**Toy camera quadcopter, ready to fly**

**Who it is for**
- Children and beginners who want a first camera drone, indoors and outdoors on calm days.
- Owners of our landing legs and clip-on accessories, who expect to use them on it.

**What it must do**
- Send a forward view to a phone over Wi-Fi.
- Show the pilot in the air which end is the front.
- Let a child change the battery without tools and without handling wires. Charging is outside the aircraft.
- Let the owner replace the parts that break most often with a small screwdriver.

**Targets**
- Volume: 100,000 a year.
- Size ready to fly, without legs: within 280 x 280 x 60 mm.
- Mass with battery: 160 g at most.
- Supply: 3.7 V, to suit our USB charging leads. Mean power in flight: 22 W at most.
- Flight time: 10 minutes a charge.
- Full thrust: at least 1.3 times the weight, with a 10 g accessory and a fresh battery.
- Control range: 50 m in the open.

**Rough use**
- A landing at 4 g on one corner does no damage.
- A bump at 0.55 m/s against the outer side of one rotor breaks nothing, and the blades touch nothing.
- A blocked propeller must not overheat its motor.
- Dry use at 5 to 35 °C.
- Toy safety to EN 71-1 and EN 62115.

**Must fit**
- Landing legs: four sockets of 3.4 mm, on 26.6 mm across by 19 mm along the body.
- Accessories: two rails 18.5 mm long, with 18 mm between their lips, and a three-way socket strip of 1.27 mm pitch with ground in the middle, 9.6 mm ahead of the rails' middle.

**Open**
- Layout, materials, processes and suppliers.

**Design reasoning**

**Ten minutes from 22 W**

I draw the aircraft belly up, as it is assembled: +z points to the ground in flight, the nose to -y, and thrust to -z. Arm pieces have their origin on the rotor axis.

A mass allowance of 120 g is too small: the parts add up to about 137 g, an estimate until one is weighed. I allow 140 g, and size hover for the estimate: 0.137 x 9.81 / 4 = 0.34 N a rotor.

The power limit decides the drive. A coreless 8.5 x 20 mm motor gives 0.77 mN m an ampere and runs at 12,400 rpm a volt. With a 60 mm propeller straight on its shaft, it must turn at about 20,800 rpm for that thrust. At equal efficiency the shaft power is 110/60 = 1.8 times that of a 110 mm propeller, 4.5 W, for which the motor takes about 9 W. Four take 36 W. Driving the 110 mm propeller directly is worse: 3.8 mN m needs 5.2 A, or 15 W a motor.

So I gear the 110 mm propeller down 4 to 1. In hover it turns at 6,200 rpm, and the motor takes 1.6 A at 2.8 V, 4.5 W. Four motors take 17.9 W, and camera, lamps and electronics at most 0.4 A x 3.7 V = 1.5 W. At full throttle the rotor needs 6.1 mN m at 7,900 rpm. Through gears that pass 90%, that is 1.7 mN m at the motor, or 2.5 A, and uses all of the 3.7 V.

The stage is module 0.4, 10 teeth on 40, with the axes 10 mm apart. The peak tooth force is 6.1 / 8 = 0.76 N. A nylon pinion runs on an acetal wheel. The rotor shaft is 2 mm steel in two bronze bushes, and its head carries the thrust through a washer.

**Where the rotors go**

The rotor axes stand on 120 x 122 mm, which leaves just under 10 mm between neighbouring discs. The discs overlap the body in plan. The blades pass about 7 mm above the canopy, so a full-size propeller needs no wider frame. Each diagonal pair turns the same way, against the other pair, so the torques cancel.

Folding arms would pack smaller, but the fixed aircraft already fits the size limit. Each fold would put a hinge and a latch where a corner landing bends the arm most. A one-piece frame would avoid the joints, but the gears must be laid into the pods, so every pod has to open anyway. I choose four identical arms, each in two halves, held in stubs on the body. One set of moulds then makes 400,000 of each half a year. The front arms lie at 41.5 degrees to x and the rear ones at 37.5; the stubs take up the difference.

At these volumes every plastic piece is injection moulded, with walls near 1 mm and draft on bosses and ribs. Only the two body shells need a side core, for the lens and the nose lamp. Shells, arms, covers and guards are ABS. The propellers are PP, which bends in a crash.

The motor is the hot spot. It loses 4.5 - 2.7 = 1.8 W in hover, and I estimate its can at 95 °C, too warm for ABS to hold it. A carrier of glass-filled nylon holds motor and bushes in one moulding, which also fixes the gear centres. Propeller wash enters slots in the upper arm, passes the can and leaves through the pod cover.

**A battery that a child can change**

A cell behind a belly door, with a plug on loose leads, would have the child pulling wires. I shut the cell in a cemented pack whose end forms the tail of the body. It slides in on two runners, its plug mates at the end of the stroke, and two snap fingers hold it.

The cell is 3.7 V and 1.2 Ah, or 4.4 Wh. Ten minutes at 22 W uses 3.7 Wh, 83% of it. Its protection board and plug carry 15 A, against 10.5 A at full throttle.

The flight board lies between pack and belly. The accessory socket rises from it into a window, and a sprung tongue in the belly presses the power switch. The receiver's antenna is a 31 mm wire, a quarter wave at 2.4 GHz. The camera looks out of the nose: the feet leave only 6.4 mm under the belly, less than the camera's 7.5 mm body, and the accessories need that place. Lamps under translucent polycarbonate feet shine green in front and red behind.

Motor and lamp leads run inside the arms to separate plugs. The motor plugs carry 3 A against 2.5 A. A blocked motor draws 6.4 A at full throttle and heats its winding with about 19 W, so the controller reads a shunt for each motor and stops all four after 0.2 s above a limit that follows the throttle: 3.5 A times its square, and 0.4 A at least.

At low throttle a blocked motor can stay under that limit. A cell down to 3.0 V, and a winding hot enough to add a third to the circuit's resistance, cut the blocked current to 6.4 x (3.0 / 3.7) / 1.33 = 3.9 A. The shunt reads this times the throttle squared, which is less than 0.4 A below 32% throttle. So the controller keeps every running motor at 40% or more, where the shunt reads 0.62 A against a limit of 0.56 A. A rotor then still lifts about a third of its hover thrust, little enough to descend.

**Walls and floors**

The guard's rim runs from 59.7 to 64 mm from the axis at its middle, 4.6 mm outside the blade tips. A full ring would protect the inboard side too, but neighbouring rings would overlap: 64 + 64 mm against 120 mm between the axes. I keep an outer bow on two spokes 75 degrees apart. A ring round the gear case's nose and a screwed eye share the bump's moment, so the screw isn't prised.

For the bump I take 8 N on the middle of the rim. For the landing I take 5.5 N on one foot, which is 4 g on the 140 g allowance; 120 g would give only 4.7 N, and the estimated 137 g already makes 5.4 N. Over the 35 mm to the arm's seam that makes 193 N mm. At the root the lower arm has a keel that bears on the stub's roof, and a cross bar that hooks behind the screw bosses.

**Putting it together**

Bushes, motor, shaft and wheel go into the carrier, and the carrier onto three pins in the upper arm. The leads are laid in, the lower arm and pod cover close it, and the guard follows. Camera, board and arms are laid into the canopy and plugged in. The belly closes on twelve screws. Propellers go on next, one screw each, with one or two raised pips to match those on the arm stubs, and the pack slides in last. A guard comes off with one more screw, once its propeller is off; changing an arm means opening the body.

**Against the brief**

- Size: met, about 247 x 246 x 51 mm against 280 x 280 x 60 mm.
- Mass: met as drawn, on the estimate of 137 g against 160 g.
- Supply and mean power: 3.7 V is met. The 22 W isn't shown yet: hover takes 19.4 W as drawn, before losses in switches and leads, which must be worked out and stay under 2.6 W. The motors' share grows with mass to the power 1.5, so at 137 x ((22 - 1.5) / 17.9)^(2/3) = 150 g hover reaches 22 W. To be worked out again with the full rings and stiffer rims.
- Ten minutes: met by calculation, with 17% of the charge left at 22 W; to be tested, also at 5 °C, where the cell gives less than its rated charge.
- Thrust: met as drawn, by calculation, with 3.7 V at the motors. 4 x 0.54 = 2.16 N against 1.44 N with the accessory is 1.5 times, where 1.3 is asked. On a half-spent cell without the accessory I expect only 1.25, so the end of a flight is sluggish.
- Range of 50 m: to be tested.
- Landing at 4 g: to be tested, above all at the arm's root, and with the 10 g accessory, which makes it 4 x 0.147 x 9.81 = 5.8 N.
- Bump at 0.55 m/s: missed on a slippery wall. I estimate that the rim reaches the blades at about 6 N, or 0.4 m/s, and that its corners come close to the yield of ABS at 8 N. The rim must be made heavier, until at the 160 g limit it is more than (0.55 / 0.4)² x 160 / 137 = 2.2 times as stiff at its middle and bears the 6 x 2.2 = 13 N that the bump then brings, at a cost in mass.
- Blocked propeller: to be tested, from the lowest throttle of 40% up, with a weak cell and a hot winding. By calculation the blocked current is then only 11% above the limit, and a motor that stays under it isn't stopped. If the test finds one, the 3.5 A in the limit must come down.
- 5 to 35 °C, dry: to be tested, with the motor can as the weak point. The vents are open, so dust gets in.
- EN 71-1 and EN 62115: missed as drawn, because the blades are open to fingers on the inboard side; the rest is to be tested. The guards must become full rings, fitted after the arms, with the rotor axes more than 64 + 64 = 128 mm apart along the body. Across it they need a finger's width more, so that a child can still grip the pack's tail; the size limit allows up to 280 - 128 = 152 mm.
- Accessories: met, with rails 18.5 mm long, 18 mm between their lips, and the 1.27 mm strip 9.6 mm ahead of their middle.
- Legs: the spacing of 26.6 x 19 mm is met, the fit isn't shown. The sockets are 3.4 mm at the mouth but taper to 3.2 mm at the open inner end; they must be checked against the legs' pins, and widened if these jam.
- Forward view and home repair: met by the layout; a propeller comes off with one screw, its guard with a second.
- Lights: the colours tell front from rear, but whether 10 mA a lamp is seen outdoors by day is to be tested.
- Battery change: it takes no tools and no handling of wires, but latch and plug together may need a pull of 25 N. To be tested with children.
- 100,000 a year: the processes suit it; not costed.

The model below doesn't yet have the full rings or the stiffer rims. Both hold up its release, and so does the test of the lowest throttle: no child should fly it before the rings and rims are in and all three are tested. The rings and rims add mass, so mass, mean power, thrust and the landing load must be worked out again with them.

design.py (build123d, millimetres) builds the pieces and their assembly, and ends with product, the parts list, where each made piece names the folder of its shop programs. Its other words: bodies: what moves as one, the first standing still; joins: how the copies of a body hold; joints: a tree, each at 0 in the pose drawn; couples: gears, screws, belts and cables; cables: drawn only; order: each copy with the way it comes from, and how far; show: about six seconds of the product at work; yearly: how many are made in a year; spec: the ratings, loads, sizes and flows of such a product; drives: what moves each axis; balances: it walks, flies, swims or balances; tolerances: datums, sizes and fits that matter, by piece. Part 1 of 2:

FILE: design.py
import functools
import math
from itertools import accumulate

from build123d import *


# Heights count from the seam between the shells, toward the belly.
# Arm pieces have their origin on the rotor axis, with +x outward along the arm.

# ---- Layout
ROTOR_X, ROTOR_Y = 60, 61
FRONT_SWEEP, REAR_SWEEP = 41.5, 37.5
# side, end, arm angle, sense of spin about +z, blade angle
CORNERS = {"front left": (-1, -1, FRONT_SWEEP, 1, 141), "front right": (1, -1, FRONT_SWEEP, -1, 58),
           "rear right": (1, 1, REAR_SWEEP, 1, 129), "rear left": (-1, 1, REAR_SWEEP, -1, 51)}
DRAFT, PIN_DRAFT = 1.0, 0.6
SHELL, CANOPY_WALL, WALL, RIB = 1.0, 0.9, 1.0, 0.9
PLAY = 0.1

# ---- Tapping screws and their bosses
SCREW_D, SCREW_L, HEAD_D, HEAD_H = 1.4, 6, 2.7, 1.15
PILOT_D, PILOT_DEPTH, CLEAR_D, WELL_D = 1.1, 5.7, 1.6, 3.0
POST_D, CANOPY_POST_D, BOSS_D, BOSS_FLOOR, REGISTER = 3.4, 3.0, 5.2, 1.2, 0.8

# ---- Fuselage: half of its plan from tail to nose, and the corners of its profile (height; set in at the side, nose, tail)
PLAN = [(0, 64), (6, 63.7), (10.6, 62.8), (13.4, 59.8), (14.8, 55.5), (16.2, 48), (17.3, 40), (18.4, 28), (19.6, 14), (20.7, 0), (21.5, -13),
        (21.8, -27), (21.1, -41), (18.9, -53), (16.4, -61), (12.6, -66.3), (7, -69.1), (0, -69.8)]
TAIL_Y, NOSE_Y, HALF_WIDTH = PLAN[0][1], PLAN[-1][1], max(x for x, _ in PLAN)
BELLY_Z, CANOPY_Z = 13, -17
BELLY = ((0, 0, 0, 0), (6, 0.2, 0.4, 0.25), (11.5, 0.45, 5, 0.6), (12.7, 1.6, 14, 2.5), (BELLY_Z, 4.2, 23, 12))
CANOPY = ((0, 0, 0, 0), (-7, 0.28, 0.4, 0.3), (-14, 1, 4, 2), (-16.6, 6, 22, 15), (CANOPY_Z, 14, 42, 35))
SHELL_SCREWS = [(s * x, y, z) for x, y, z in ((14.8, 2, 3.5), (14, -56.7, REGISTER)) for s in (-1, 1)]  # z: where the bosses meet
LEG_SOCKETS, LEG_D = [(s * 13.3, y) for y in (-5.5, 13.5) for s in (-1, 1)], 3.4
SEAT_HALF, SEAT_Y, SEAT_LENGTH, SEAT_DEPTH = 15.5, -9, 20, 0.6
RAIL_X, RAIL_Y, RAIL_LENGTH, RAIL_LIP, RAIL_GAP = 10.8, 4.3, 18.5, 1.2, 0.9
BRIDGE_YS, BRIDGE_SPAN, BRIDGE_WIDTH, BRIDGE_GAP = (-20.2, -44.8), 10.4, 4, 1.0
ARROW_YS, DIMPLE_Y = (-11.7, -51.8), 28.8
VENT_Y, VENT_D = 6.5, 5.6
WINDOW_Y, WINDOW = -5.3, (5.6, 3)
BUTTON_Y, BUTTON_D, TONGUE_ROOT, TONGUE_WIDTH, SLIT = 23.5, 5.2, 12, 5.8, 1.0
SWITCH_H, BUTTON_GAP = 2.5, 0.4
GRIP_X, GRIP_Y, GRIP_LENGTH, GRIP_Z, GRIP_DEPTH = 17.3, 5, 22, 5, 0.2
LAMP_Y, LAMP_Z, LAMP_D, LAMP_HOLE = -65, 3.2, 3.0, 3.15
LENS_Z, LENS_HOLE = -4.2, 5
LOUVRE_YS, LOUVRE = (-10, -6, -2, 2), (9, 1.4)

# ---- Battery pack: hatch and tray shut round the cell, and slide in and out as one
HATCH_Y, TAB_HALF, TAB_END, TAB_T, HATCH_GAP = 48, 8.1, 38.3, 1.0, 0.05
TAB_SLIT_Y, TAB_SLIT = 40.6, (0.5, 3.6)
THUMB_Y, THUMB, THUMB_DEPTH, THUMB_RIDGE_YS = 47, (4, 5.7), 0.2, (46.8, 48.4, 50)
PACK_HALF, PACK_NOSE, PACK_Z, PACK_R, PACK_PLAY, PACK_LIP = 12.6, -27.6, -12.1, 2.6, 0.2, 0.8
TRAY_WALL, TRAY_WINDOW, TRAY_WINDOW_PITCH, SKID_T = 1.1, (15, 17), 20, 1.2
RUNNER_X, RAMP_Y, RAMP_RISE, CRADLES = 8.8, 42, 3.2, ((-17, 43), (8, 40), (33, 35))  # cradles: y, width
FINGER_X, FINGER_T, FINGER_H, FINGER_END, BARB, CATCH_Y = 14.8, 1.2, 5, 35.7, 0.6, 39
PULL_RIDGES = ((50.5, -15.3), (53.3, -14.4), (56, -13.2))  # y, z
LEDGE, LEDGE_Z = 2.5, BELLY_Z - TAB_T - PACK_PLAY
PACK_RIM, SKID_X = HATCH_Y + HATCH_GAP, PACK_HALF - SKID_T / 2 - PLAY

# ---- Arms
SEAM, ARM_HALF, ARM_TAPER, ARM_R = 35, 6.7, 0.075, 1.8
ARM_LOW, ARM_UP, STUB_ROOT, ARM_NECK = 4.5, -5, 64, 12
STUB_SCREWS = [(-42.5, s * 4.6) for s in (-1, 1)]
STUB_NOTCH_X, STUB_NOTCH = -50.6, (4.2, 0.7)
SPIGOT_END, TONGUE_END, TONGUE_T, KEEL_END, KEEL_W, STUB_FLOOR, STUB_PILOT = 39.5, 46.4, 1.2, 48, 2.4, 0.9, 4.4
STUB_BOSS_D, STUB_POST_D, WIRE_WAY = 4.8, 3.8, 3.4
PIP_D, PIP_PITCH, STUB_PIP_X, BLADE_PIP_R = 1.2, 2.6, -38.5, 12  # one pip marks a clockwise propeller and its arm, two the other hand

# ---- Pods: half outlines from the ear to the tail, and the corners of their profiles (height, share of the way to the second outline, set in by)
POD_R, FOOT_R, CASE_R = 12.2, 6.8, 10.1


def polar(r, degrees):
    return r * math.cos(math.radians(degrees)), r * math.sin(math.radians(degrees))


POD = (*(polar(POD_R, a) for a in (0, 30, 60, 90, 112)), (-10, 8.4), (-15, 5.7), (-20, 4.35), (-24, 3.9), (-26.4, 2.6), (-27.4, 0))
FOOT = tuple(polar(FOOT_R, a) for a in (0, 25, 50, 75, 95, 115, 133, 150, 163, 172, 180))
CASE = (*(polar(CASE_R, a) for a in (0, 28, 56, 84, 105)), (-6.6, 8.4), (-10.5, 6.9), (-13.8, 5.6), (-15.7, 3.5), (-16.5, 1.7), (-16.7, 0))
PLINTH_Z, CONE_Z, CASE_Z = 6.2, 14.8, -15.8
PLINTH = ((0, 0, -0.3), (PLINTH_Z, 0, 0))
COVER = ((PLINTH_Z, 0, 0), (8.4, 0.01, 0.1), (10.2, 0.01, 0.15), (10.4, 0.12, 0.3), (11.9, 0.55, 0.2), (CONE_Z, 1, 0))
GEAR_CASE = ((0, 0, -0.3), (-3, 0.03, -0.2), (-4.5, 0.8, -0.2), (-10, 1, -0.3), (-15.2, 1, -0.4), (CASE_Z, 1, 2))
NOSE_Z, NOSE_D, NOSE_BORE, NOSE_DRAFT = -18.2, 7.4, 5.5, 1.5
INLET_W, CASE_INLETS, ARM_INLET = 1.5, ((-7.3, 9), (-10, 8), (-12.7, 6)), (-23, 2.9, 9)  # x, length; x, y, length
TAIL_X, TAIL_FLOOR, EAR_X, EAR_D, EAR_T = -23.8, 1.6, 14.6, 3.8, 2.0
POD_VENTS, POD_VENT_W, POD_VENT_R, MOTOR_VENT_END = 8, 1.7, (7.3, 10.8), 11.8
NECK_R, NECK_Z, FOOT_Z, FOOT_RING_R = 5.65, 15.9, 19.2, 4.3
LAMP_BOARD_D, LAMP_BOARD_T, LAMP_LEADS = 11.2, 0.8, [(-2.8, s * 1.3) for s in (1, -1)]

# ---- Drives
MODULE, PINION_TEETH, WHEEL_TEETH, SHIFT, BACKLASH = 0.4, 10, 40, 0.4, 0.1
RATIO, MOTOR_X = WHEEL_TEETH / PINION_TEETH, -MODULE * (PINION_TEETH + WHEEL_TEETH) / 2
PINION_D, PINION_W, PINION_PRESS, PINION_BAND = 5.0, 3.5, 0.07, 0.03  # the bore is tight over its whole band, also damp and warm
WHEEL_D, WHEEL_Z, WHEEL_W, WHEEL_RIM_R, SPOKES = 16.5, -11.5, 2.2, 6.3, 5
SLEEVE_D, SLEEVE_FLATS, SLEEVE_END, END_FLOAT = 4.4, 3.6, -29.2, 0.5
MOTOR_D, MOTOR_L, MOTOR_Z, MOTOR_SHAFT_D, MOTOR_SHAFT_OUT = 8.5, 20, -9.7, 1, 4.3
MOTOR_BACK, MOTOR_STOPS, CRUSH = MOTOR_Z + MOTOR_L, [(MOTOR_X + 2, s * 2.6) for s in (-1, 1)], 0.1
STAVES, SOCKET_RING, SOCKET_WINDOW = (0, 120, 240), 3.5, 4.6
SHAFT_D, SHAFT_L, SHAFT_HEAD, SHANK_PRESS = 2, 27, (3.6, 0.8), 0.04
KNURL_D, KNURL_L, KNURL_PRESS = 1.8, 7, 0.06
BUSH_D, BUSH_L, BUSH_ZS, WASHER = 4, 3, (-10.4, 0.2), (2.2, 5, 0.3)
TUBE_D, TUBE_Z, SPIDER_T, SPIDER_W, GUSSET = 5.9, (-10.2, 3), 1.0, 3.2, (8.7, 2.9)
CARRIER_PINS, PIN_D, PIN_BOSS_D, PILASTER = [polar(9.7, a) for a in (0, 108, -108)], 1.1, 4.1, (5, 2.2)
WASHER_Z = BUSH_ZS[1] + BUSH_L
SHAFT_Z = WASHER_Z + WASHER[2]
SLEEVE_Z, PINION_Z = (BUSH_ZS[0] - END_FLOAT, SLEEVE_END), MOTOR_Z - MOTOR_SHAFT_OUT + PINION_W

# ---- Propellers: edges in plan, and sections (radius, middle of the chord, half width, pitch angle, thickness)
PROP_R, BLADE_Z, HUB_D, HUB_Z, HUB_FLOOR = 55, -27, 6.8, (-19, -32), 1.6
LEADING = [(2, -2.6), (5, -4.9), (9, -7), (14, -8.4), (20, -9.7), (29, -10.6), (38, -10.1), (46, -8.5), (PROP_R, -5.7)]
TRAILING = [(2, 1.6), (6, 1.1), (10, 1.6), (15, 3.3), (20, 5), (30, 7.1), (37, 7.5), (46, 6.8), (PROP_R, 5)]
BLADE = ((1.5, -0.8, 5, 24, 1.5), (8, -2.4, 6, 27, 1.4), (16, -2.5, 8, 25, 1.25), (25, -2, 10, 20.5, 1.1), (35, -1.5, 10.5, 16.5, 1.0), (45, -1, 9.5, 13.5, 0.9), (57, -0.3, 7, 11, 0.85))
CAMBER, EDGE_T, TIP_R = 0.09, 0.7, 1.8

# ---- Guards
GUARD_Z, GUARD_T, GUARD_KNEE, GUARD_SLOPE, GUARD_EDGE = -8, 2.2, 17.5, 18, 0.4
SPOKE_ANGLE, SPOKE_END, SPOKE_W = 37.6, 60.5, (3.6, 2.8)
CORNER_OUT_R, CORNER_IN_R = 2.6, 2  # where the rim meets a spoke
RIM_OUT = [(55.7, 25), (60.5, 15), (63.2, 7), (64, 0)]
RIM_IN = [(52.8, 24.4), (57.2, 14.6), (59.2, 7), (59.7, 0)]
SADDLE_R, SADDLE_H, EYE_T, RING_D, RING_Z = (10.9, 12.9), 4.5, 2.0, 10.2, -18
FIN_W, FIN_EDGE = 1.3, ((4.5, RING_Z), (10.5, RING_Z), (19, -13.8), (26, -14.2), (60.5, -20))  # under each spoke: radius, z
RIM_POCKETS, RIM_POCKET = ((58.9, 14.8, 24), (61.2, 7.2, 11), (61.9, 0, 0)), (1.3, 5.2)  # x, y, turn
TRUSS = (21, 5.3, 7)  # first pocket, pitch, count

# ---- Electrics
CELL, CELL_Y, CELL_Z = (22.5, 62.5, 10), 5, PACK_Z + TRAY_WALL  # a 102260 cell over its protection board and wrap
CELL_END, PAD = CELL_Y + CELL[1] / 2, (10, 30, 1.5)
BOARD_Z, BOARD_T = 2.7, 0.8
BOARD_TOP = BOARD_Z + BOARD_T
BOARD_EDGE = [(13, 41.5), (13, 36.8), (14.6, 35.2), (15.3, 19), (15.3, -7.5), (17, -9), (17, -14), (14.4, -15.5), (14.4, -49.5)]
BOARD_SCREWS = [(-14.8, -11.6), (14.8, -11.6), (0, -31.5)]
POST_WEB_Z = -0.3
ARM_SOCKET_X, ARM_SOCKET_Y, ARM_PITCH, ARM_MOUTH, ARM_PLUG_OUT, ARM_WIRE_Z = 7.4, {-1: -39.2, 1: -21.6}, 2.5, 6.7, 2, 2.0  # JST EH
FOOT_SOCKET_X, FOOT_SOCKET_Y = 9.2, {-1: -46.2, 1: -14.2}  # JST SH
PORT, PORT_PITCH = (4.2, 2.5, 8.5), 1.27  # socket strip of three ways
CAMERA_SOCKET_Y, LAMP_SOCKET_Y, SMALL_SOCKET_H, SMALL_PLUG_OUT = -44.5, -38, 4.25, 1.2
POWER_Y, POWER_MOUTH, POWER_PITCH, POWER_H, POWER_PLUG_OUT = 29.5, 13.1, 5, 5.2, 9
POWER_W, POWER_GAP, POWER_WAIST = 10.2, 0.3, (9, 2.8, 3.6)  # the plug's waist: width, start, length
POWER_LEGS, PIN_TAIL = [(s * 5.5, 10) for s in (-1, 1)], BOARD_T + 0.5  # all pins are clipped after soldering
PLUG_Y = POWER_Y + POWER_MOUTH + POWER_GAP
ANTENNA = (-9.6, 36)
CAMERA_Y, CAMERA_Z, CAMERA_BOARD, CAMERA_SCREWS = -50, -7, (20, 20, 0.8), [(s * 7.8, -53) for s in (-1, 1)]

LIFT = -HUB_Z[1]
HEADINGS = [math.degrees(math.atan2(sy * polar(1, a)[1], sx * polar(1, a)[0])) for sx, sy, a, *_ in CORNERS.values()]
ARMS = [Location((sx * ROTOR_X, sy * ROTOR_Y, 0), (0, 0, turn)) for (sx, sy, *_), turn in zip(CORNERS.values(), HEADINGS)]


# ================= Shared forms

def tan(degrees):
    return math.tan(math.radians(degrees))


def peg(d, root, tip, draft=PIN_DRAFT):
    """A drafted boss or core pin, d across at its tip."""
    way = Plane((0, 0, root), z_dir=(0, 0, tip - root))
    return Solid.make_cone(d / 2 + abs(tip - root) * tan(draft), d / 2, abs(tip - root), way) if draft else Solid.make_cylinder(d / 2, abs(tip - root), way)


def slab(x, y, root, tip, draft=PIN_DRAFT):
    """A drafted rib or blade, x by y at its tip."""
    more = abs(tip - root) * tan(draft)
    way = Plane((0, 0, root), x_dir=(1, 0, 0), z_dir=(0, 0, tip - root))
    return Solid.extrude_taper(Face.make_rect(x + 2 * more, y + 2 * more, way), (0, 0, tip - root), draft)


def runner(x, root, edge, thick=RIB):
    """A lengthwise rib at x, whose edge follows the (y, z) corners."""
    (y0, z0), (y1, z1), tip = edge[0], edge[-1], max((z for _, z in edge), key=lambda z: abs(z - root))
    side = Face(Wire.make_polygon([(x - 2, y, z) for y, z in ((y0 - 1, 2 * root - tip), (y0 - 1, z0), *edge, (y1 + 1, z1), (y1 + 1, 2 * root - tip))]))
    return (Pos(x, (y0 + y1) / 2) * slab(thick, y1 - y0, root, tip + math.copysign(0.1, tip - root))) & Solid.extrude(side, (4, 0, 0))


def pip_places(spin):
    return (0,) if spin > 0 else (-PIP_PITCH / 2, PIP_PITCH / 2)


def both_sides(half):
    return [*half, *((-x, y) for x, y in half[-2:0:-1])] if half[0][0] == 0 else [*half, *((x, -y) for x, y in half[-2:0:-1])]


def mix(a, b, share):
    return tuple(p + (q - p) * share for p, q in zip(a, b))


def eased(rows, count=13):
    """Waterlines along the Bezier curve that has these rows as its corners: it never overshoots them."""
    def at(corners, t):
        return corners[0] if len(corners) == 1 else at([mix(a, b, t) for a, b in zip(corners, corners[1:])], t)
    return [at(rows, k / (count - 1)) for k in range(count)] if len(rows) > 2 else rows


def waterline(points, spacing):
    steps = [0, *accumulate(math.dist(a, b) for a, b in zip(spacing, spacing[1:] + spacing[:1]))]
    way = (points[1] - points[-1]).normalized() * (points[1] - points[0]).length / steps[1]
    return Wire([Edge.make_spline([*points, points[0]], [way, way], parameters=steps, scale=False)])


def skin(rings, inset, spacing):
    """A smooth solid through rings of points, from its open rim to its flat top; with an inset, the room in it."""
    sense = math.copysign(1, sum(a.cross(b).Z for a, b in zip(rings[0], rings[0][1:])))
    up, wires = math.copysign(1, rings[-1][0].Z - rings[0][0].Z), []
    for k, ring in enumerate(rings):
        t, points = k / (len(rings) - 1), []
        for a, b, c, below, above in zip(ring[-1:] + ring, ring, ring[1:] + ring[:1], rings[max(k - 1, 0)], rings[min(k + 1, len(rings) - 1)]):
            out = ((c - b).normalized() + (b - a).normalized()).cross(above - below if k else Vector(0, 0, up)).normalized() * sense * up
            points.append(b - Vector(out.X, out.Y, out.Z * (1 - (1 - t) ** 8 - t ** 8) + up * t ** 8) * inset)
        wires.append(waterline(points, spacing))
    return Solid.make_loft(wires)


@functools.cache
def hull(levels, inset=0.0):
    """Belly or canopy."""
    rings = [[Vector(x * (1 - side / HALF_WIDTH), NOSE_Y + nose + (y - NOSE_Y) * (1 - (nose + tail) / (TAIL_Y - NOSE_Y)), z) for x, y in both_sides(PLAN)]
             for z, side, nose, tail in eased(levels)]
    return skin(rings, inset, both_sides(PLAN))


@functools.cache
def pod(levels, top=POD, inset=0.0):
    """A teardrop that runs from the pod's outline into another."""
    def between(share):
        return both_sides([mix(a, b, share) for a, b in zip(POD, top)])
    rings = [[Vector(x - set_in * (x + 3) / (POD_R + 3), y - set_in * y / POD_R, z) for x, y in between(share)] for z, share, set_in in eased(levels)]
    return skin(rings, inset, between(0.4))


def arm_half(reach):
    return ARM_HALF + ARM_TAPER * (reach - SEAM)


@functools.cache
def beam(near, far, high, inset=0.0):
    """One half of the tapering arm, between two distances from the rotor axis."""
    with BuildPart() as bar:
        with BuildSketch():
            Polygon(*[(-r, s * (arm_half(r) - inset)) for r, s in ((near, -1), (near, 1), (far, 1), (far, -1))], align=None)
        extrude(amount=abs(high) - inset, taper=DRAFT)
        fillet([e for e in bar.faces().sort_by(Axis.Z)[-1].edges() if abs(e.center().Y) > 1], max(ARM_R - inset, 0.4))
    return bar.part.solid() if high > 0 else bar.part.solid().mirror(Plane.XY)


def tail_end(y, lean=PIN_DRAFT):
    """All that lies behind the hatch's seam, which leans from the middle for draft."""
    corners = [(0, y, 0), (0, y + 30 * tan(lean), 30), (0, 90, 30), (0, 90, -30), (0, y + 30 * tan(lean), -30)]
    return Solid.extrude(Face(Wire.make_polygon(corners)), (60, 0, 0)).moved(Pos(-30, 0, 0))


def nose_bore(d, z):
    """A hole through the nose, formed by a side core."""
    return Solid.make_cone(d / 2, d / 2 + 30 * tan(PIN_DRAFT), 30, Plane((0, LAMP_Y - 0.5, z), z_dir=(0, -1, 0)))


def gear_outline(teeth, shift, tip_d):
    """Involute teeth of 20 degrees, the first one on +x."""
    pitch_r = MODULE * teeth / 2
    base_r, root_r = polar(pitch_r, 20)[0], pitch_r - MODULE * (1.25 - shift)

    def half_angle(r):
        lean = math.acos(min(base_r / r, 1))
        thickness = MODULE * (math.pi / 2 + 2 * shift * tan(20)) - BACKLASH / 2
        return math.degrees(thickness / 2 / pitch_r + tan(20) - math.radians(20) - math.tan(lean) + lean)
    radii, edges, step = (root_r, (root_r + tip_d / 2) / 2, tip_d / 2), [], 360 / teeth
    for a in (k * step for k in range(teeth)):
        up, down = [polar(r, a - half_angle(r)) for r in radii], [polar(r, a + half_angle(r)) for r in radii[::-1]]
        edges += [Edge.make_three_point_arc(*up), Edge.make_line(up[-1], down[0]), Edge.make_three_point_arc(*down),
                  Edge.make_line(down[-1], polar(root_r, a + step - half_angle(root_r)))]
    return Face(Wire(edges))


def turned(profile):
    """A solid of revolution about z from (radius, z) corners."""
    return Solid.revolve(Face(Wire.make_polygon([(r, 0, z) for r, z in profile])), 360, Axis.Z)


def pilot(top, depth=PILOT_DEPTH, way=-1):
    return peg(PILOT_D - 0.08, top, top + way * depth, 0.5)


# ================= Fuselage

def stub_notches():
    """In the seam of each rear stub."""
    return [arm * Pos(STUB_NOTCH_X, -sx * arm_half(-STUB_NOTCH_X)) * slab(STUB_NOTCH[0], 2.4, -0.1, STUB_NOTCH[1], 3)
            for arm, (sx, sy, *_) in zip(ARMS, CORNERS.values()) if sy > 0]


def hook_windows():
    """The core reaches through these to form the undersides of the rails and the strap bridges."""
    root = BELLY_Z - SHELL - 1.5
    return [*(Pos(s * (RAIL_X - 1.4), RAIL_Y) * slab(1.7, RAIL_LENGTH + 0.4, root, BELLY_Z + RAIL_GAP, 3) for s in (-1, 1)),
            *(Pos(0, y) * slab(BRIDGE_SPAN, BRIDGE_WIDTH + 1, root, BELLY_Z + BRIDGE_GAP, 3) for y in BRIDGE_YS)]


def grips(inset=0.0):
    """The sunk panel in each side of the belly; with an inset, the backing that keeps the wall even."""
    with BuildPart() as panels:
        with Locations(*[(s * (GRIP_X + 4), GRIP_Y) for s in (-1, 1)]):
            add(slab(8 + inset, GRIP_LENGTH + 2 * inset, BELLY_Z + 1, GRIP_Z - inset, 3))
        add(hull(BELLY, inset + GRIP_DEPTH), mode=Mode.SUBTRACT)
    return panels.part


def make_belly_shell():
    inner = BELLY_Z - SHELL
    with BuildPart() as room:
        add(hull(BELLY, SHELL))
        add(grips(SHELL), mode=Mode.SUBTRACT)
        with Locations(*ARMS):
            add(beam(SEAM - 1, STUB_ROOT + 1, ARM_LOW, SHELL))
        with BuildSketch(Plane.YZ):  # backing of the accessory seat
            Polygon((SEAT_Y - SHELL, inner - SEAT_DEPTH), (SEAT_Y + SEAT_LENGTH + 4, inner + 0.12), (SEAT_Y - SHELL - 1, inner + 0.12), align=None)
        extrude(amount=SEAT_HALF + 2, both=True, mode=Mode.SUBTRACT)
        for x, y, z in SHELL_SCREWS:
            with Locations((x, y)):
                add(peg(BOSS_D, BELLY_Z, z - REGISTER), mode=Mode.SUBTRACT)
            with Locations((x + math.copysign(3.5, x), y)):  # ties the boss to the wall
                add(slab(5, 3.4 if y < 0 else WALL, BELLY_Z, z - REGISTER + (0 if y < 0 else 0.5)), mode=Mode.SUBTRACT)
        with Locations(*LEG_SOCKETS):
            add(peg(BOSS_D - 0.2, BELLY_Z, BOARD_TOP + 0.3), mode=Mode.SUBTRACT)
        with Locations(*[arm * Pos(x, y) for arm in ARMS for x, y in STUB_SCREWS]):
            add(peg(STUB_BOSS_D, ARM_LOW, TONGUE_T), mode=Mode.SUBTRACT)
        with Locations(*[(s * (PACK_HALF + 3), CRADLES[-1][0]) for s in (-1, 1)]):  # hold the board down on the rear cradle
            add(slab(5, RIB, BELLY_Z, BOARD_TOP), mode=Mode.SUBTRACT)
        with Locations((0, TAB_END + LEDGE / 2 - 0.8)):  # ledge under the hatch's tab
            add(slab(2 * TAB_HALF + 3, LEDGE + 1.6, BELLY_Z, LEDGE_Z - SHELL), mode=Mode.SUBTRACT)
        with Locations((0, BUTTON_Y)):  # presses the power switch: tongue and switch give 0.55 under 3.1 N
            add(peg(2, BELLY_Z, BOARD_TOP + SWITCH_H + BUTTON_GAP), mode=Mode.SUBTRACT)
        for s in (-1, 1):  # ramps that lead the pack's skids under the board
            add(runner(s * SKID_X, BELLY_Z, ((RAMP_Y, BOARD_Z), (HATCH_Y - 0.8, BOARD_Z + RAMP_RISE))), mode=Mode.SUBTRACT)
        with Locations((0, LAMP_Y - 4)):  # seat of the nose lamp
            add(slab(LAMP_D + 2.2, 6, BELLY_Z, 0.6), mode=Mode.SUBTRACT)
    with BuildPart() as shell:
        add(hull(BELLY))
        add(grips(), mode=Mode.SUBTRACT)
        with Locations(*ARMS):
            add(beam(SEAM, STUB_ROOT, ARM_LOW))
        add(room.part, mode=Mode.SUBTRACT)
        add(tail_end(HATCH_Y, -PIN_DRAFT), mode=Mode.SUBTRACT)
        with Locations((0, TAB_END + 7.7)):  # notch for the hatch's tab
            add(slab(2 * TAB_HALF + 0.6, 16, BELLY_Z + 1, LEDGE_Z), mode=Mode.SUBTRACT)
        with Locations(*[(s * (TAB_HALF + TAB_SLIT[0] / 2 - 0.2), TAB_SLIT_Y) for s in (-1, 1)]):
            add(slab(TAB_SLIT[0] + 1, TAB_SLIT[1], BELLY_Z + 1, LEDGE_Z), mode=Mode.SUBTRACT)
        add(stub_notches(), mode=Mode.SUBTRACT)
        with BuildSketch(Plane.YZ):  # accessory seat
            Polygon((SEAT_Y, BELLY_Z - SEAT_DEPTH), (SEAT_Y + SEAT_LENGTH + 4, BELLY_Z + 0.12), (SEAT_Y - 0.1, BELLY_Z + 0.12), align=None)
        extrude(amount=SEAT_HALF, both=True, mode=Mode.SUBTRACT)
        with Locations(*[(s * (RAIL_X - RAIL_LIP / 2 - 0.05), RAIL_Y) for s in (-1, 1)]):  # accessory rails
            add(slab(WALL + RAIL_LIP, RAIL_LENGTH, BELLY_Z - SEAT_DEPTH - 0.1, BELLY_Z + RAIL_GAP + WALL, DRAFT))
        with Locations(*[(0, y) for y in BRIDGE_YS]):  # strap bridges with their gussets
            add(slab(BRIDGE_SPAN + 2 * SHELL, BRIDGE_WIDTH, BELLY_Z - 0.6, BELLY_Z + BRIDGE_GAP + WALL, 3))
        with BuildSketch(*[Plane.XZ.offset(-y) for y in BRIDGE_YS]):
            with Locations((0, BELLY_Z - 0.4)):
                Trapezoid(BRIDGE_SPAN + 5.6, 2, 48, align=(Align.CENTER, Align.MIN))
        extrude(amount=WALL / 2, both=True)
        add(hook_windows(), mode=Mode.SUBTRACT)
        with BuildSketch(Plane.XY.offset(inner - 1)):  # the power button's tongue, and the vent and window
            with Locations((0, BUTTON_Y)):
                Circle(TONGUE_WIDTH / 2 + SLIT)
                Rectangle(TONGUE_WIDTH + 2 * SLIT, BUTTON_Y - TONGUE_ROOT, align=(Align.CENTER, Align.MAX))
                Circle(TONGUE_WIDTH / 2, mode=Mode.SUBTRACT)
                Rectangle(TONGUE_WIDTH, BUTTON_Y - TONGUE_ROOT, align=(Align.CENTER, Align.MAX), mode=Mode.SUBTRACT)
            with Locations((0, VENT_Y)):
                Circle(VENT_D / 2)
            with Locations((0, WINDOW_Y)):
                RectangleRounded(*WINDOW, 0.4)
        extrude(amount=2.5, mode=Mode.SUBTRACT)
        with Locations((0, BUTTON_Y)):
            add(peg(BUTTON_D - 0.6, BELLY_Z - 0.1, BELLY_Z + 0.5, 30))
        with Locations((0, DIMPLE_Y)):
            add(peg(0.8, BELLY_Z + 0.1, BELLY_Z - 0.15, 30), mode=Mode.SUBTRACT)
        with Locations((0, TONGUE_ROOT + 2.4)):
            add(slab(TONGUE_WIDTH + 1, 0.5, BELLY_Z + 0.1, BELLY_Z - 0.15, 30), mode=Mode.SUBTRACT)
        with BuildSketch(Plane.XY.offset(BELLY_Z - 0.6)):  # arrows that point to the tail
            with Locations(*[(0, y) for y in ARROW_YS]):
                RegularPolygon(1.3, 3, rotation=90)
        extrude(amount=0.8)
        with Locations(*LEG_SOCKETS):
            add(peg(LEG_D - 0.2, BELLY_Z + 1, BOARD_TOP), mode=Mode.SUBTRACT)
        for x, y, z in SHELL_SCREWS:
            with Locations((x, y)):
                add([peg(WELL_D, BELLY_Z + 1, z + BOSS_FLOOR), peg(CLEAR_D, z + 2, z - 0.1, 0), peg(CANOPY_POST_D + 0.2, z - 1, z, 3)], mode=Mode.SUBTRACT)
        with Locations(*[arm * Pos(x, y) for arm in ARMS for x, y in STUB_SCREWS]):
            add([peg(WELL_D - 0.1, ARM_LOW + 1, TONGUE_T + STUB_FLOOR), peg(CLEAR_D, ARM_LOW, 0.5, 0)], mode=Mode.SUBTRACT)
        add(nose_bore(LAMP_HOLE, LAMP_Z), mode=Mode.SUBTRACT)
    return shell.part


def make_canopy_shell():
    with BuildPart() as fittings:
        for x, y, z in SHELL_SCREWS:
            with Locations((x, y)):
                add(peg(CANOPY_POST_D, CANOPY_Z, z))
            if y < 0:
                with Locations((x + math.copysign(3, x), y)):
                    add(slab(5, 2.2, CANOPY_Z, -0.3))
        with Locations(*BOARD_SCREWS):
            add(peg(CANOPY_POST_D, CANOPY_Z, BOARD_Z))
        for (x, front), (_, back, _) in zip(BOARD_SCREWS[:2], SHELL_SCREWS):  # webs tie the board's side posts to the shell's, against the battery plug's push and pull
            with Locations((x, (front + back) / 2)):
                add(slab(WALL, back - front, CANOPY_Z, POST_WEB_Z, 0.5))
        with Locations(*CAMERA_SCREWS):
            add(peg(CANOPY_POST_D, CANOPY_Z, CAMERA_Z))
        with Locations(*[arm * Pos(x, y) for arm in ARMS for x, y in STUB_SCREWS]):
            add(peg(STUB_POST_D, ARM_UP, 0))
        for y, width in CRADLES:  # they guide the pack's sides; their horns carry the board, and the wires pass outside them
            with Locations((0, y)):
                add(slab(width, WALL, CANOPY_Z, -2.5, 0.5))
                add(slab(2 * PACK_HALF + 4, WALL - 0.06, -2.5, BOARD_Z, 0.5) & slab(50, 5, -3, BOARD_Z))
                add(slab(2 * PACK_HALF + PACK_PLAY, 2, BOARD_Z + 1, PACK_Z - 0.4, 0.5), mode=Mode.SUBTRACT)
        for s in (-1, 1):
            floor = PACK_Z - PLAY  # the pack slides on two runners that rise from the mouth
            add(runner(s * RUNNER_X, CANOPY_Z, ((PACK_NOSE + 4, floor), (RAMP_Y - 1, floor), (HATCH_Y - 0.8, floor - RAMP_RISE))))
            with Locations((s * (FINGER_X + PLAY + 1.5), CATCH_Y + 0.6)):  # its barbs hook behind these ribs
                add(slab(3, 1.2, CANOPY_Z, 0))
            with Locations((s * (PACK_HALF + PACK_PLAY + 1.5), CATCH_Y + 0.6)):
                add(slab(3, RIB, CANOPY_Z, -FINGER_H - 0.5))
    with BuildPart() as room:
        add(hull(CANOPY, CANOPY_WALL))
        with Locations(*ARMS):
            add(beam(SEAM - 1, STUB_ROOT + 1, ARM_UP, SHELL))
        add(fittings.part, mode=Mode.SUBTRACT)
    with BuildPart() as shell:
        add(hull(CANOPY))
        with Locations(*ARMS):
            add(beam(SEAM, STUB_ROOT, ARM_UP))
        add(room.part, mode=Mode.SUBTRACT)
        add(fittings.part & Solid.make_box(60, 160, 10, Plane((-30, -80, 0))))
        add(tail_end(HATCH_Y, -PIN_DRAFT), mode=Mode.SUBTRACT)
        for x, y, z in [*SHELL_SCREWS, *((x, y, BOARD_Z) for x, y in BOARD_SCREWS)]:
            with Locations((x, y)):
                add(pilot(z), mode=Mode.SUBTRACT)
        with Locations(*CAMERA_SCREWS):
            add(pilot(CAMERA_Z), mode=Mode.SUBTRACT)
        with Locations(*[arm * Pos(x, y) for arm in ARMS for x, y in STUB_SCREWS]):
            add(pilot(0, STUB_PILOT), mode=Mode.SUBTRACT)
        with Locations(*[arm * Pos(STUB_PIP_X, y) for arm, corner in zip(ARMS, CORNERS.values()) for y in pip_places(corner[3])]):
            add(peg(PIP_D, ARM_UP + 0.1, ARM_UP - 0.3, 20))
        with BuildSketch(Plane.XY.offset(CANOPY_Z - 1)):  # cooling louvres
            with Locations(*[(0, y) for y in LOUVRE_YS]):
                SlotOverall(*LOUVRE)
        extrude(amount=3, mode=Mode.SUBTRACT)
        add(nose_bore(LENS_HOLE, LENS_Z), mode=Mode.SUBTRACT)
    return shell.part


def tail_cap(levels, inset=0.0):
    """One half of the pack's end; with an inset, the room in it, behind its front wall."""
    return (hull(levels, inset) & tail_end(PACK_RIM + inset)).solid()


def pack_box(inset=0.0):
    """The cell's box: its round nose finds the bay from 2 mm off."""
    with BuildPart() as box:
        with BuildSketch():
            with Locations((0, PACK_NOSE + inset)):
                Rectangle(2 * (PACK_HALF - inset), PACK_RIM + 0.6 - PACK_NOSE, align=(Align.CENTER, Align.MIN))
        extrude(amount=PACK_Z + inset, taper=PIN_DRAFT)
        fillet([e for e in box.edges() if e.center().Z < -1 and e.center().Y < HATCH_Y - 1], PACK_R - inset)
    return box.part


def make_battery_tray():
    with BuildPart() as room:
        add([tail_cap(CANOPY, TRAY_WALL), pack_box(TRAY_WALL)])
        with Locations(*[(s * (PACK_HALF - 3.5), CELL_END + 0.35 + TRAY_WALL / 2) for s in (-1, 1)]):  # stops behind the cell; its leads pass between them
            add(slab(7, TRAY_WALL, PACK_Z, 0, 0.5), mode=Mode.SUBTRACT)
    with BuildPart() as tray:
        add([tail_cap(CANOPY), pack_box()])
        for y, z in PULL_RIDGES:  # for the finger that pulls the pack out
            with Locations((0, y)):
                add(slab(13, RIB, PACK_Z + 1, z, 5))
        add(room.part, mode=Mode.SUBTRACT)
        with BuildSketch(Plane.XY.offset(PACK_Z - 0.1)):  # windows: the cell sheds its heat toward the canopy's louvres
            with Locations((0, CELL_Y)), GridLocations(0, TRAY_WINDOW_PITCH, 1, 3):
                RectangleRounded(*TRAY_WINDOW, 3)
        extrude(amount=TRAY_WALL + 0.2, mode=Mode.SUBTRACT)
        with Locations((0, PLUG_Y + 3)):  # keeps the plug up in the hatch's pocket
            add(slab(TRAY_WALL, 4.6, CELL_Z - 0.1, BOARD_TOP - 1.5 * PLAY))
        with BuildSketch():  # snap fingers: they bend 0.5, and their 50 degree ramps let go under a pull of 7 to 10 N
            for s in (-1, 1):
                Polygon(*[(s * (FINGER_X + x), y) for x, y in ((-FINGER_T, FINGER_END), (-0.45, FINGER_END), (BARB, CATCH_Y - 1), (BARB, CATCH_Y - BARB / tan(50)),
                                                               (0, CATCH_Y), (0, PACK_RIM + 0.5), (-FINGER_T, PACK_RIM + 0.5))][::s], align=None)
        extrude(amount=-FINGER_H, taper=0.5)
    return tray.part


def tab_window(top):
    """The core rises through the lid and the front wall to form the tab's underside and the plug's pocket."""
    front, back = TAB_END - 0.7, PACK_RIM + SHELL + 0.15
    return Pos(0, (front + back) / 2) * slab(2 * TAB_HALF + 0.3, back - front, -0.1, top, 3)


def make_battery_hatch():
    waist, start, length = POWER_WAIST
    with BuildPart() as pocket:  # the plug floats 0.15 in it, and two ribs in its waist push and pull it
        roof = BELLY_Z - SHELL / 2
        with Locations(*[(s * (POWER_W / 2 + 2 * PLAY + WALL / 2), PLUG_Y + POWER_PLUG_OUT / 2) for s in (-1, 1)]):
            add(slab(WALL, POWER_PLUG_OUT - 1.4, roof, BOARD_TOP))
        for y, width in ((start + 0.7, POWER_W + 1.5), (start + length - 0.7, 2 * TAB_HALF + 4)):
            with Locations((0, PLUG_Y + y)):
                add(slab(width, WALL, roof, BOARD_TOP))
        with Locations((0, PLUG_Y + start + length / 2)):
            add(slab(waist + 3 * PLAY, length + 1, BOARD_Z, BOARD_TOP + POWER_H + 1.5 * PLAY), mode=Mode.SUBTRACT)
    with BuildPart() as hatch:
        add(tail_cap(BELLY))
        with BuildSketch() as lid:  # lid of the tray
            with Locations((0, PACK_NOSE)):
                Rectangle(2 * PACK_HALF, PACK_RIM + 0.5 - PACK_NOSE, align=(Align.CENTER, Align.MIN))
            fillet(lid.vertices().group_by(Axis.Y)[0], PACK_R)
        extrude(amount=SHELL, taper=DRAFT)
        for s in (-1, 1):  # skids, which run just under the board
            add(runner(s * SKID_X, SHELL / 2, ((PACK_NOSE + PACK_R, SHELL - 0.1), (PACK_NOSE + PACK_R + 4, BOARD_Z - PACK_PLAY), (RAMP_Y, BOARD_Z - PACK_PLAY)), SKID_T))
        add(tail_cap(BELLY, SHELL), mode=Mode.SUBTRACT)
        with BuildSketch(Plane.YZ):  # tab
            Polygon((TAB_END, BELLY_Z - TAB_T + 0.3), (TAB_END + 1, BELLY_Z - TAB_T), (PACK_RIM + 0.5, BELLY_Z - TAB_T), (PACK_RIM + 0.5, BELLY_Z), (TAB_END, BELLY_Z), align=None)
        extrude(amount=TAB_HALF, both=True)
        add(tab_window(BELLY_Z - TAB_T), mode=Mode.SUBTRACT)
        add(pocket.part)
        with BuildSketch() as lip:  # sets the lid in the tray, and takes the cement
            for inset, mode in ((TRAY_WALL + 0.05, Mode.ADD), (TRAY_WALL + 0.05 + RIB, Mode.SUBTRACT)):
                with Locations((0, (PACK_NOSE + CELL_END + TRAY_WALL + 0.3) / 2)):
                    RectangleRounded(2 * (PACK_HALF - inset), CELL_END + TRAY_WALL + 0.3 - PACK_NOSE - 2 * inset, PACK_R - inset, mode=mode)
        extrude(amount=-PACK_LIP)
        with BuildSketch(Plane.XY.offset(BELLY_Z - TAB_T / 2)):  # backing of the thumb hollow
            with Locations((0, THUMB_Y)):
                Ellipse(THUMB[0] + 0.3, THUMB[1] + 0.2)
        extrude(amount=-TAB_T / 2 - THUMB_DEPTH)
        with BuildSketch(Plane.XY.offset(BELLY_Z + 0.1)):  # thumb hollow with its ridges
            with Locations((0, THUMB_Y)):
                Ellipse(*THUMB)
            with Locations(*[(0, y) for y in THUMB_RIDGE_YS]):
                SlotOverall(5, 0.6, mode=Mode.SUBTRACT)
        extrude(amount=-0.1 - THUMB_DEPTH, mode=Mode.SUBTRACT)
    return hatch.part


# ================= Arms and pods

def spigot(high, inset=0.0, end=SPIGOT_END):
    return beam(SEAM - 1.5, end - inset, high, SHELL + PLAY + inset)


def make_lower_arm():
    with BuildPart() as room:
        add([pod(PLINTH, POD, WALL), beam(ARM_NECK + 1, SEAM - 1.2, ARM_LOW, WALL), spigot(ARM_LOW, WALL)])
        with Locations(*CARRIER_PINS):
            add(peg(PIN_BOSS_D, PLINTH_Z, SPIDER_T), mode=Mode.SUBTRACT)
    with BuildPart() as opening:
        add(pod(((PLINTH_Z - 1.6, 0, 0), (PLINTH_Z + 2, 0, 0.1)), POD, WALL + 0.2))
        split(bisect_by=Plane.YZ.offset(TAIL_X + 4))
        with Locations(*CARRIER_PINS):
            add(peg(PIN_BOSS_D + 0.4, 0, PLINTH_Z + 1, 0), mode=Mode.SUBTRACT)
    with BuildPart() as arm:
        add([pod(PLINTH), beam(ARM_NECK, SEAM, ARM_LOW), spigot(ARM_LOW)])
        with BuildSketch():  # tongue, clamped between the stub's bosses
            Polygon(*[(-r, s * (arm_half(r) - SHELL - 0.15)) for r, s in ((SPIGOT_END - 0.5, -1), (SPIGOT_END - 0.5, 1), (TONGUE_END, 1), (TONGUE_END, -1))], align=None)
            fillet(vertices().group_by(Axis.X)[0], 0.7)
            with Locations(*STUB_SCREWS):
                Circle(CLEAR_D / 2, mode=Mode.SUBTRACT)
        extrude(amount=TONGUE_T)
        with Locations((-(SPIGOT_END - 0.5 + KEEL_END) / 2, 0)):  # keel: bears on the stub's roof under thrust and in a landing
            add(slab(KEEL_END - SPIGOT_END + 0.5, KEEL_W, 0, ARM_LOW - SHELL - PLAY, DRAFT))
        hook = STUB_BOSS_D / 2 + PLAY - STUB_SCREWS[0][0]
        with Locations((-(hook + TONGUE_END) / 2, 0)):  # cross bar: hooks behind the bosses, so that a knock doesn't load the holes
            add(slab(TONGUE_END - hook - 0.1, 2 * (arm_half(hook) - SHELL - 1), 0, ARM_LOW - SHELL - PLAY))
        add([room.part, opening.part], mode=Mode.SUBTRACT)
        with Locations((TAIL_X, 0)):
            add(peg(POST_D + 0.25, PLINTH_Z - 2, PLINTH_Z + 1, 0), mode=Mode.SUBTRACT)
        with Locations(*CARRIER_PINS):
            add(peg(PIN_D + 2 * PLAY, 0, PLINTH_Z - 1.2), mode=Mode.SUBTRACT)
    return arm.part


def wire_way(more=0.0):
    """The channel between the stub's posts."""
    return Pos(-(SPIGOT_END + TONGUE_END) / 2, 0) * slab(TONGUE_END - SPIGOT_END + 2, WIRE_WAY + 2 * more, 0, ARM_UP + SHELL + PLAY + RIB - more, DRAFT)


def make_upper_arm():
    with BuildPart() as room:
        add([pod(GEAR_CASE, CASE, WALL), beam(ARM_NECK + 1, SEAM - 1.2, ARM_UP, WALL), spigot(ARM_UP, RIB, SPIGOT_END + 0.9), wire_way()])
        for x, y in CARRIER_PINS:  # pilasters under the carrier
            with Locations(Location((x, y), math.degrees(math.atan2(y, x))) * Pos(1.8, 0)):
                add(slab(*PILASTER, CASE_Z, 0), mode=Mode.SUBTRACT)
        with Locations((TAIL_X, 0)):
            add(peg(POST_D + 0.1, CASE_Z, 0), mode=Mode.SUBTRACT)
    with BuildPart() as arm:
        add([pod(GEAR_CASE, CASE), beam(ARM_NECK, SEAM, ARM_UP), spigot(ARM_UP, end=TONGUE_END - 0.4)])
        for x, y in STUB_SCREWS:  # the spigot hooks round the stub's posts
            with Locations((x, y)):
                add([peg(STUB_POST_D + 2 * PLAY, ARM_UP, 0), Pos(0, math.copysign(2, y)) * slab(STUB_POST_D + 2 * PLAY - 0.02, 4, ARM_UP, 0)], mode=Mode.SUBTRACT)
        r = NOSE_D / 2  # nose: carries the guard's ring, and backs the rotor in a crash
        add(turned([(0, NOSE_Z), (r - 0.3, NOSE_Z), (r, NOSE_Z + 0.3), (r + (CASE_Z + 0.2 - NOSE_Z) * tan(NOSE_DRAFT), CASE_Z + 0.5), (0, CASE_Z + 0.5)]))
        with Locations((EAR_X, 0)):
            add(peg(POST_D + 0.1, 0, GUARD_Z, DRAFT))
        with Locations((EAR_X - 2.8, 0)):
            add(slab(4, 1.6, 0, GUARD_Z, DRAFT))
        add(room.part, mode=Mode.SUBTRACT)
        with Locations((TAIL_X, 0), (EAR_X, 0)):  # posts for the cover's screws
            add(peg(POST_D, 0, PLINTH_Z, 0.5))
            add(pilot(PLINTH_Z), mode=Mode.SUBTRACT)
        with Locations((EAR_X, 0)):
            add(pilot(GUARD_Z, way=1), mode=Mode.SUBTRACT)
        with Locations(*CARRIER_PINS):
            add(turned([(0, 0), (PIN_D / 2, 0), (PIN_D / 2, 2.5), (PIN_D / 2 - 0.3, 2.9), (0, 2.9)]))
        add(peg(NOSE_BORE, CASE_Z + 1.5, NOSE_Z), mode=Mode.SUBTRACT)
        with BuildSketch(Plane.XY.offset(CASE_Z - 1)):  # inlets: the propeller's wash goes in here, past the motor, and out at the cover's vents
            for x, length in CASE_INLETS:
                with Locations((x, 0)):
                    SlotOverall(length, INLET_W, rotation=90)
        extrude(amount=2.6, mode=Mode.SUBTRACT)
        with BuildSketch(Plane.XY.offset(ARM_UP - 3)):
            with Locations(*[(ARM_INLET[0], s * ARM_INLET[1]) for s in (-1, 1)]):
                SlotOverall(ARM_INLET[2], INLET_W)
        extrude(amount=4.5, mode=Mode.SUBTRACT)
    return arm.part


def pod_vents():
    """Slots round the cone; the one over the motor is longer."""
    with BuildPart() as vents:
        with BuildSketch(Plane.XY.offset(CONE_Z + 1)):
            for k in range(POD_VENTS):
                near, far = POD_VENT_R[0] + POD_VENT_W / 2, (MOTOR_VENT_END if 2 * k == POD_VENTS else POD_VENT_R[1]) - POD_VENT_W / 2
                with Locations(polar((near + far) / 2, 360 * k / POD_VENTS)):
                    SlotCenterToCenter(far - near, POD_VENT_W, rotation=360 * k / POD_VENTS)
        extrude(amount=PLINTH_Z - CONE_Z)
    return vents.part


def make_pod_cover():
    with BuildPart() as room:
        add([pod(COVER, FOOT, WALL), peg(2 * (NECK_R - WALL), CONE_Z - 2, NECK_Z + 1, DRAFT)])
        with Locations((TAIL_X, 0)):
            add(peg(BOSS_D, CONE_Z, PLINTH_Z), mode=Mode.SUBTRACT)
        with Locations((TAIL_X - 2.5, 0)):
            add(slab(6, 9, CONE_Z, PLINTH_Z), mode=Mode.SUBTRACT)
        with Locations(*MOTOR_STOPS):  # keep the motor in its socket
            add(peg(1.6, CONE_Z, MOTOR_BACK + 2 * PLAY), mode=Mode.SUBTRACT)
    with BuildPart() as cover:
        add([pod(COVER, FOOT), peg(2 * NECK_R, CONE_Z - 0.5, NECK_Z, 0)])
        with BuildSketch(Plane.XY.offset(PLINTH_Z)):  # ear
            with Locations((EAR_X - 1.5, 0)):
                SlotCenterToCenter(3, EAR_D)
        extrude(amount=EAR_T, taper=DRAFT)
        add([room.part, pod_vents()], mode=Mode.SUBTRACT)
        with Locations((TAIL_X, 0), (EAR_X, 0)):
            add(peg(CLEAR_D, PLINTH_Z - 1, PLINTH_Z + 3, 0), mode=Mode.SUBTRACT)
        with Locations((TAIL_X, 0)):
            add(peg(WELL_D, CONE_Z, PLINTH_Z + TAIL_FLOOR), mode=Mode.SUBTRACT)
    return cover.part


def make_foot_cap():
    seat, roof = NECK_Z + LAMP_BOARD_T, FOOT_Z - 1.2
    with BuildPart() as cap:
        with BuildSketch(Plane.XZ) as section:
            Polygon((0, roof), (NECK_R - 0.7, roof), (NECK_R - 0.6, seat), (NECK_R + 0.08, seat), (NECK_R + 0.11, CONE_Z), (FOOT_R + 0.05, CONE_Z), (FOOT_R - 0.05, FOOT_Z - 0.2),
                    (FOOT_RING_R + 0.3, FOOT_Z - 0.2), (FOOT_RING_R, FOOT_Z + 0.2), (FOOT_RING_R - 0.7, FOOT_Z + 0.2), (FOOT_RING_R - 1, FOOT_Z), (2, FOOT_Z), (1.8, FOOT_Z - 0.15), (0, FOOT_Z - 0.15), align=None)
            fillet(section.vertices().sort_by_distance((FOOT_R, FOOT_Z, 0))[0], 0.8)
        revolve(axis=Axis.Z)
    return cap.part


def guard_ramp(top, bottom):
    """What lies between two offsets of the guard's slope, which is level at the pod."""
    bend, far = 5, 75
    lines = [[(0, GUARD_Z + z), (GUARD_KNEE + bend / 2, GUARD_Z + z), (far, GUARD_Z + z - (far - GUARD_KNEE - bend / 2) * tan(GUARD_SLOPE))] for z in (top, bottom)]
    with BuildPart() as ramp:
        with BuildSketch(Plane.XZ) as side:
            Polygon(*lines[1], *lines[0][::-1], align=None)
            fillet([v for v in side.vertices() if 1 < v.X < far - 1], bend / 2 / tan(GUARD_SLOPE / 2))
        extrude(amount=55, both=True)
    return ramp.part


def guard_seat():
    """The gear case and its nose, as the guard fits over them: 0.07 a side on the nose, and clear elsewhere."""
    r, floor = NOSE_D / 2 + 0.07, CASE_Z - PLAY
    mouth = r + (floor - 0.4 - RING_Z) * tan(NOSE_DRAFT)
    return turned([(0, GUARD_Z), (SADDLE_R[0], GUARD_Z), (SADDLE_R[0] - 0.45, -13), (SADDLE_R[0] - 1.7, floor), (mouth + 0.4, floor), (mouth, floor - 0.4), (r, RING_Z), (0, RING_Z)])

def make_guard():
    """A fin under each spoke runs in to a ring on the gear case's nose: ring and eye take a bump's moment as a couple, and the screw isn't prised."""
    def spoke(reach, across):
        return tuple(Vector(reach, across).rotate(Axis.Z, SPOKE_ANGLE))[:2]
    root, tip = SPOKE_W[0] / 2, SPOKE_W[1] / 2
    with BuildSketch() as plan:
        for way, rim, mode in ((1, RIM_OUT, Mode.ADD), (-1, RIM_IN, Mode.SUBTRACT)):
            with BuildLine():
                half = [spoke(SPOKE_END + (4.2 if way > 0 else 0.2), way * tip), *rim]
                bow = Spline(*half, *[(x, -y) for x, y in half[-2::-1]])
                x, y = spoke(root / tan(SPOKE_ANGLE) + 1, way * root)
                Polyline(bow @ 1, (x, -y), (x, y), bow @ 0)
            face = make_face(mode=Mode.PRIVATE).face()
            add(face.fillet_2d(CORNER_OUT_R if way > 0 else CORNER_IN_R, face.vertices().sort_by(Axis.X)[-2:]), mode=mode)
        with BuildSketch():  # saddle and eye
            Circle(SADDLE_R[1])
            Polygon((0, 0), spoke(20, 0), (20, 0), (spoke(20, 0)[0], -spoke(20, 0)[1]), align=None, mode=Mode.INTERSECT)
            with Locations((EAR_X - 1, 0)):
                SlotCenterToCenter(2, EAR_D)
        Circle(SADDLE_R[0] - 1, mode=Mode.SUBTRACT)
        with Locations((EAR_X, 0)):
            Circle(CLEAR_D / 2, mode=Mode.SUBTRACT)
    with BuildPart() as truss:  # pockets that lighten the spokes and the rim
        with BuildSketch():
            for k in range(TRUSS[2]):
                at = TRUSS[0] + k * TRUSS[1]
                wide, lean = root + (tip - root) * at / SPOKE_END - 0.8, (-1) ** k * 0.7
                corners = [spoke(at - 2.2 - lean, -wide), spoke(at + 2.2 + lean, -wide), spoke(at + 2.2 - lean, wide), spoke(at - 2.2 + lean, wide)]
                Polygon(*corners, align=None)
                Polygon(*[(x, -y) for x, y in corners[::-1]], align=None)
            for x, y, turn in RIM_POCKETS:
                with Locations(*{(x, s * y): Location((x, s * y), s * turn) for s in (-1, 1)}.values()):
                    RectangleRounded(*RIM_POCKET, 0.5)
        extrude(amount=-40)
        add(guard_ramp(1, -0.7), mode=Mode.INTERSECT)
    with BuildPart() as fins:
        (near, _), (far, low) = FIN_EDGE[0], FIN_EDGE[-1]
        with BuildSketch(Plane.XZ) as side:
            Polygon(*FIN_EDGE, (far + 0.5, low + 1.5), (far + 0.5, GUARD_Z), (near, GUARD_Z), align=None)
            fillet([v for v in side.vertices() if near < v.X < far], 6)
        extrude(amount=2, both=True)
        with Locations(((near + far) / 2, 0)):
            add(slab(far - near + 2, FIN_W, GUARD_Z, low - 1, 2), mode=Mode.INTERSECT)
        add([fins.part.rotate(Axis.Z, s * SPOKE_ANGLE) for s in (-1, 1)], mode=Mode.REPLACE)
        add(guard_ramp(-0.7 * GUARD_T, -30), mode=Mode.INTERSECT)
        add(peg(RING_D, CASE_Z - PLAY, RING_Z, DRAFT))
    with BuildPart() as guard:
        extrude(plan.sketch, amount=-40)
        add(guard_ramp(0, -GUARD_T), mode=Mode.INTERSECT)
        fillet([e for e in guard.edges() if e.length > GUARD_T + 0.5 and e.center().length > 30 and abs(e.tangent_at(0.5).Z) < 0.9], GUARD_EDGE)
        add(truss.part, mode=Mode.SUBTRACT)
        with BuildSketch(Plane.XY.offset(GUARD_Z - GUARD_T)):  # collar: carries the spokes' twist to the eye
            Circle(SADDLE_R[1])
            Circle(SADDLE_R[0] - 1, mode=Mode.SUBTRACT)
            Polygon((0, 0), polar(20, -SPOKE_ANGLE - 5), (20, 0), polar(20, SPOKE_ANGLE + 5), align=None, mode=Mode.INTERSECT)
        extrude(amount=GUARD_T - SADDLE_H, taper=DRAFT)
        add(fins.part)
        add(guard_seat(), mode=Mode.SUBTRACT)
        with Locations((EAR_X, 0)):  # seat of the screw's head
            add(peg(EAR_D + 0.2, GUARD_Z - SADDLE_H - 1, GUARD_Z - EYE_T, DRAFT), mode=Mode.SUBTRACT)
    return guard.part


# ================= Drives

def crush_ribs(d, floor, full, end):
    """Three ribs in a seat for a part d across: they stand full from its floor, then run out as a lead-in."""
    rib = turned([(0, floor), (0.5, floor), (0.5, full), (0.3, end), (0, end)])
    return [Pos(polar(d / 2 - CRUSH + 0.5, a)) * rib for a in STAVES]


def socket_windows():
    """They leave a ring by the pinion and three staves, so that air washes two thirds of the motor's can."""
    floor, r = MOTOR_Z + SOCKET_RING, MOTOR_D / 2 + WALL
    reach = peg(2 * r + 0.5, TUBE_Z[1] + 1, floor, 3)
    return [Pos(MOTOR_X, 0) * Rot(0, 0, a + 60) * (reach & Pos(r + 0.5, 0) * slab(r + 1, SOCKET_WINDOW, TUBE_Z[1] + 1, floor, 3)) for a in STAVES]


def make_motor_carrier():
    low, high = TUBE_Z
    lip = MOTOR_Z - WALL
    with BuildPart() as carrier:
        with BuildSketch():  # spider
            for x, y in CARRIER_PINS:
                with Locations((x / 2, y / 2)):
                    SlotCenterToCenter(math.hypot(x, y), SPIDER_W, rotation=math.degrees(math.atan2(y, x)))
        extrude(amount=SPIDER_T)
        with BuildSketch(*[Plane((0, 0, 0), x_dir=(x, y, 0), z_dir=(y, -x, 0)) for x, y in CARRIER_PINS]):  # gussets under its legs
            Polygon((TUBE_D / 2 - 0.5, -GUSSET[1]), (GUSSET[0], -0.4), (GUSSET[0], 0), (TUBE_D / 2 - 0.5, 0), align=None)
        extrude(amount=WALL / 2, both=True)
        for x, r, end in ((0, TUBE_D / 2, low), (MOTOR_X, MOTOR_D / 2 + WALL, lip)):  # bush tube and motor socket
            with Locations((x, 0)):
                add(turned([(0, end), (r, end), (r + 0.12, 0), (r + 0.07, high), (0, high)]))
        with BuildSketch(Plane.YZ.offset(-TUBE_D / 2 + 0.5)):  # web between them
            Polygon((-0.5, low + 0.2), (0.5, low + 0.2), (0.62, 0), (0.57, high - 0.2), (-0.57, high - 0.2), (-0.62, 0), align=None)
        extrude(amount=MOTOR_X + MOTOR_D / 2 + TUBE_D / 2)
        with Locations((MOTOR_X, 0)):  # motor seat with its lead-in and lip
            add(turned([(0, lip - 1), (2.8, lip - 1), (2.8, MOTOR_Z), (MOTOR_D / 2 - 0.02, MOTOR_Z), (MOTOR_D / 2 - 0.02, MOTOR_Z + 2.8), (MOTOR_D / 2 + 0.08, high - 0.4),
                        (MOTOR_D / 2 + 0.35, high), (0, high)]), mode=Mode.SUBTRACT)
        seat, a, b = BUSH_D / 2 - 0.01, BUSH_ZS[0] + BUSH_L, BUSH_ZS[1]
        add(turned([(0, low), (seat + 0.3, low), (seat, low + 0.3), (seat, a), (1.6, a), (1.72, b), (seat, b), (seat, high - 0.3), (seat + 0.3, high), (0, high)]), mode=Mode.SUBTRACT)
        add([*crush_ribs(BUSH_D, a, a - 1.5, low + 0.3), *crush_ribs(BUSH_D, b, b + 1.5, high - 0.3)])
        with Locations((MOTOR_X, 0)):
            add(crush_ribs(MOTOR_D, MOTOR_Z, MOTOR_Z + 2.5, 0))
        add(socket_windows(), mode=Mode.SUBTRACT)
        with Locations(*CARRIER_PINS):
            add(peg(PIN_D + 2 * PLAY, -1, SPIDER_T + 1, 0), mode=Mode.SUBTRACT)
    return carrier.part


def make_pinion():
    """Pressed on over a flat anvil, until the motor's shaft meets that: flush with its end."""
    bore = (MOTOR_SHAFT_D - PINION_PRESS) / 2
    with BuildPart() as pinion:
        with BuildSketch():
            add(gear_outline(PINION_TEETH, SHIFT, PINION_D))
        extrude(amount=-PINION_W)
        add(turned([(0, 0), (bore + 0.2, 0), (bore, -0.3), (bore, -PINION_W), (0, -PINION_W)]), mode=Mode.SUBTRACT)
    return pinion.part
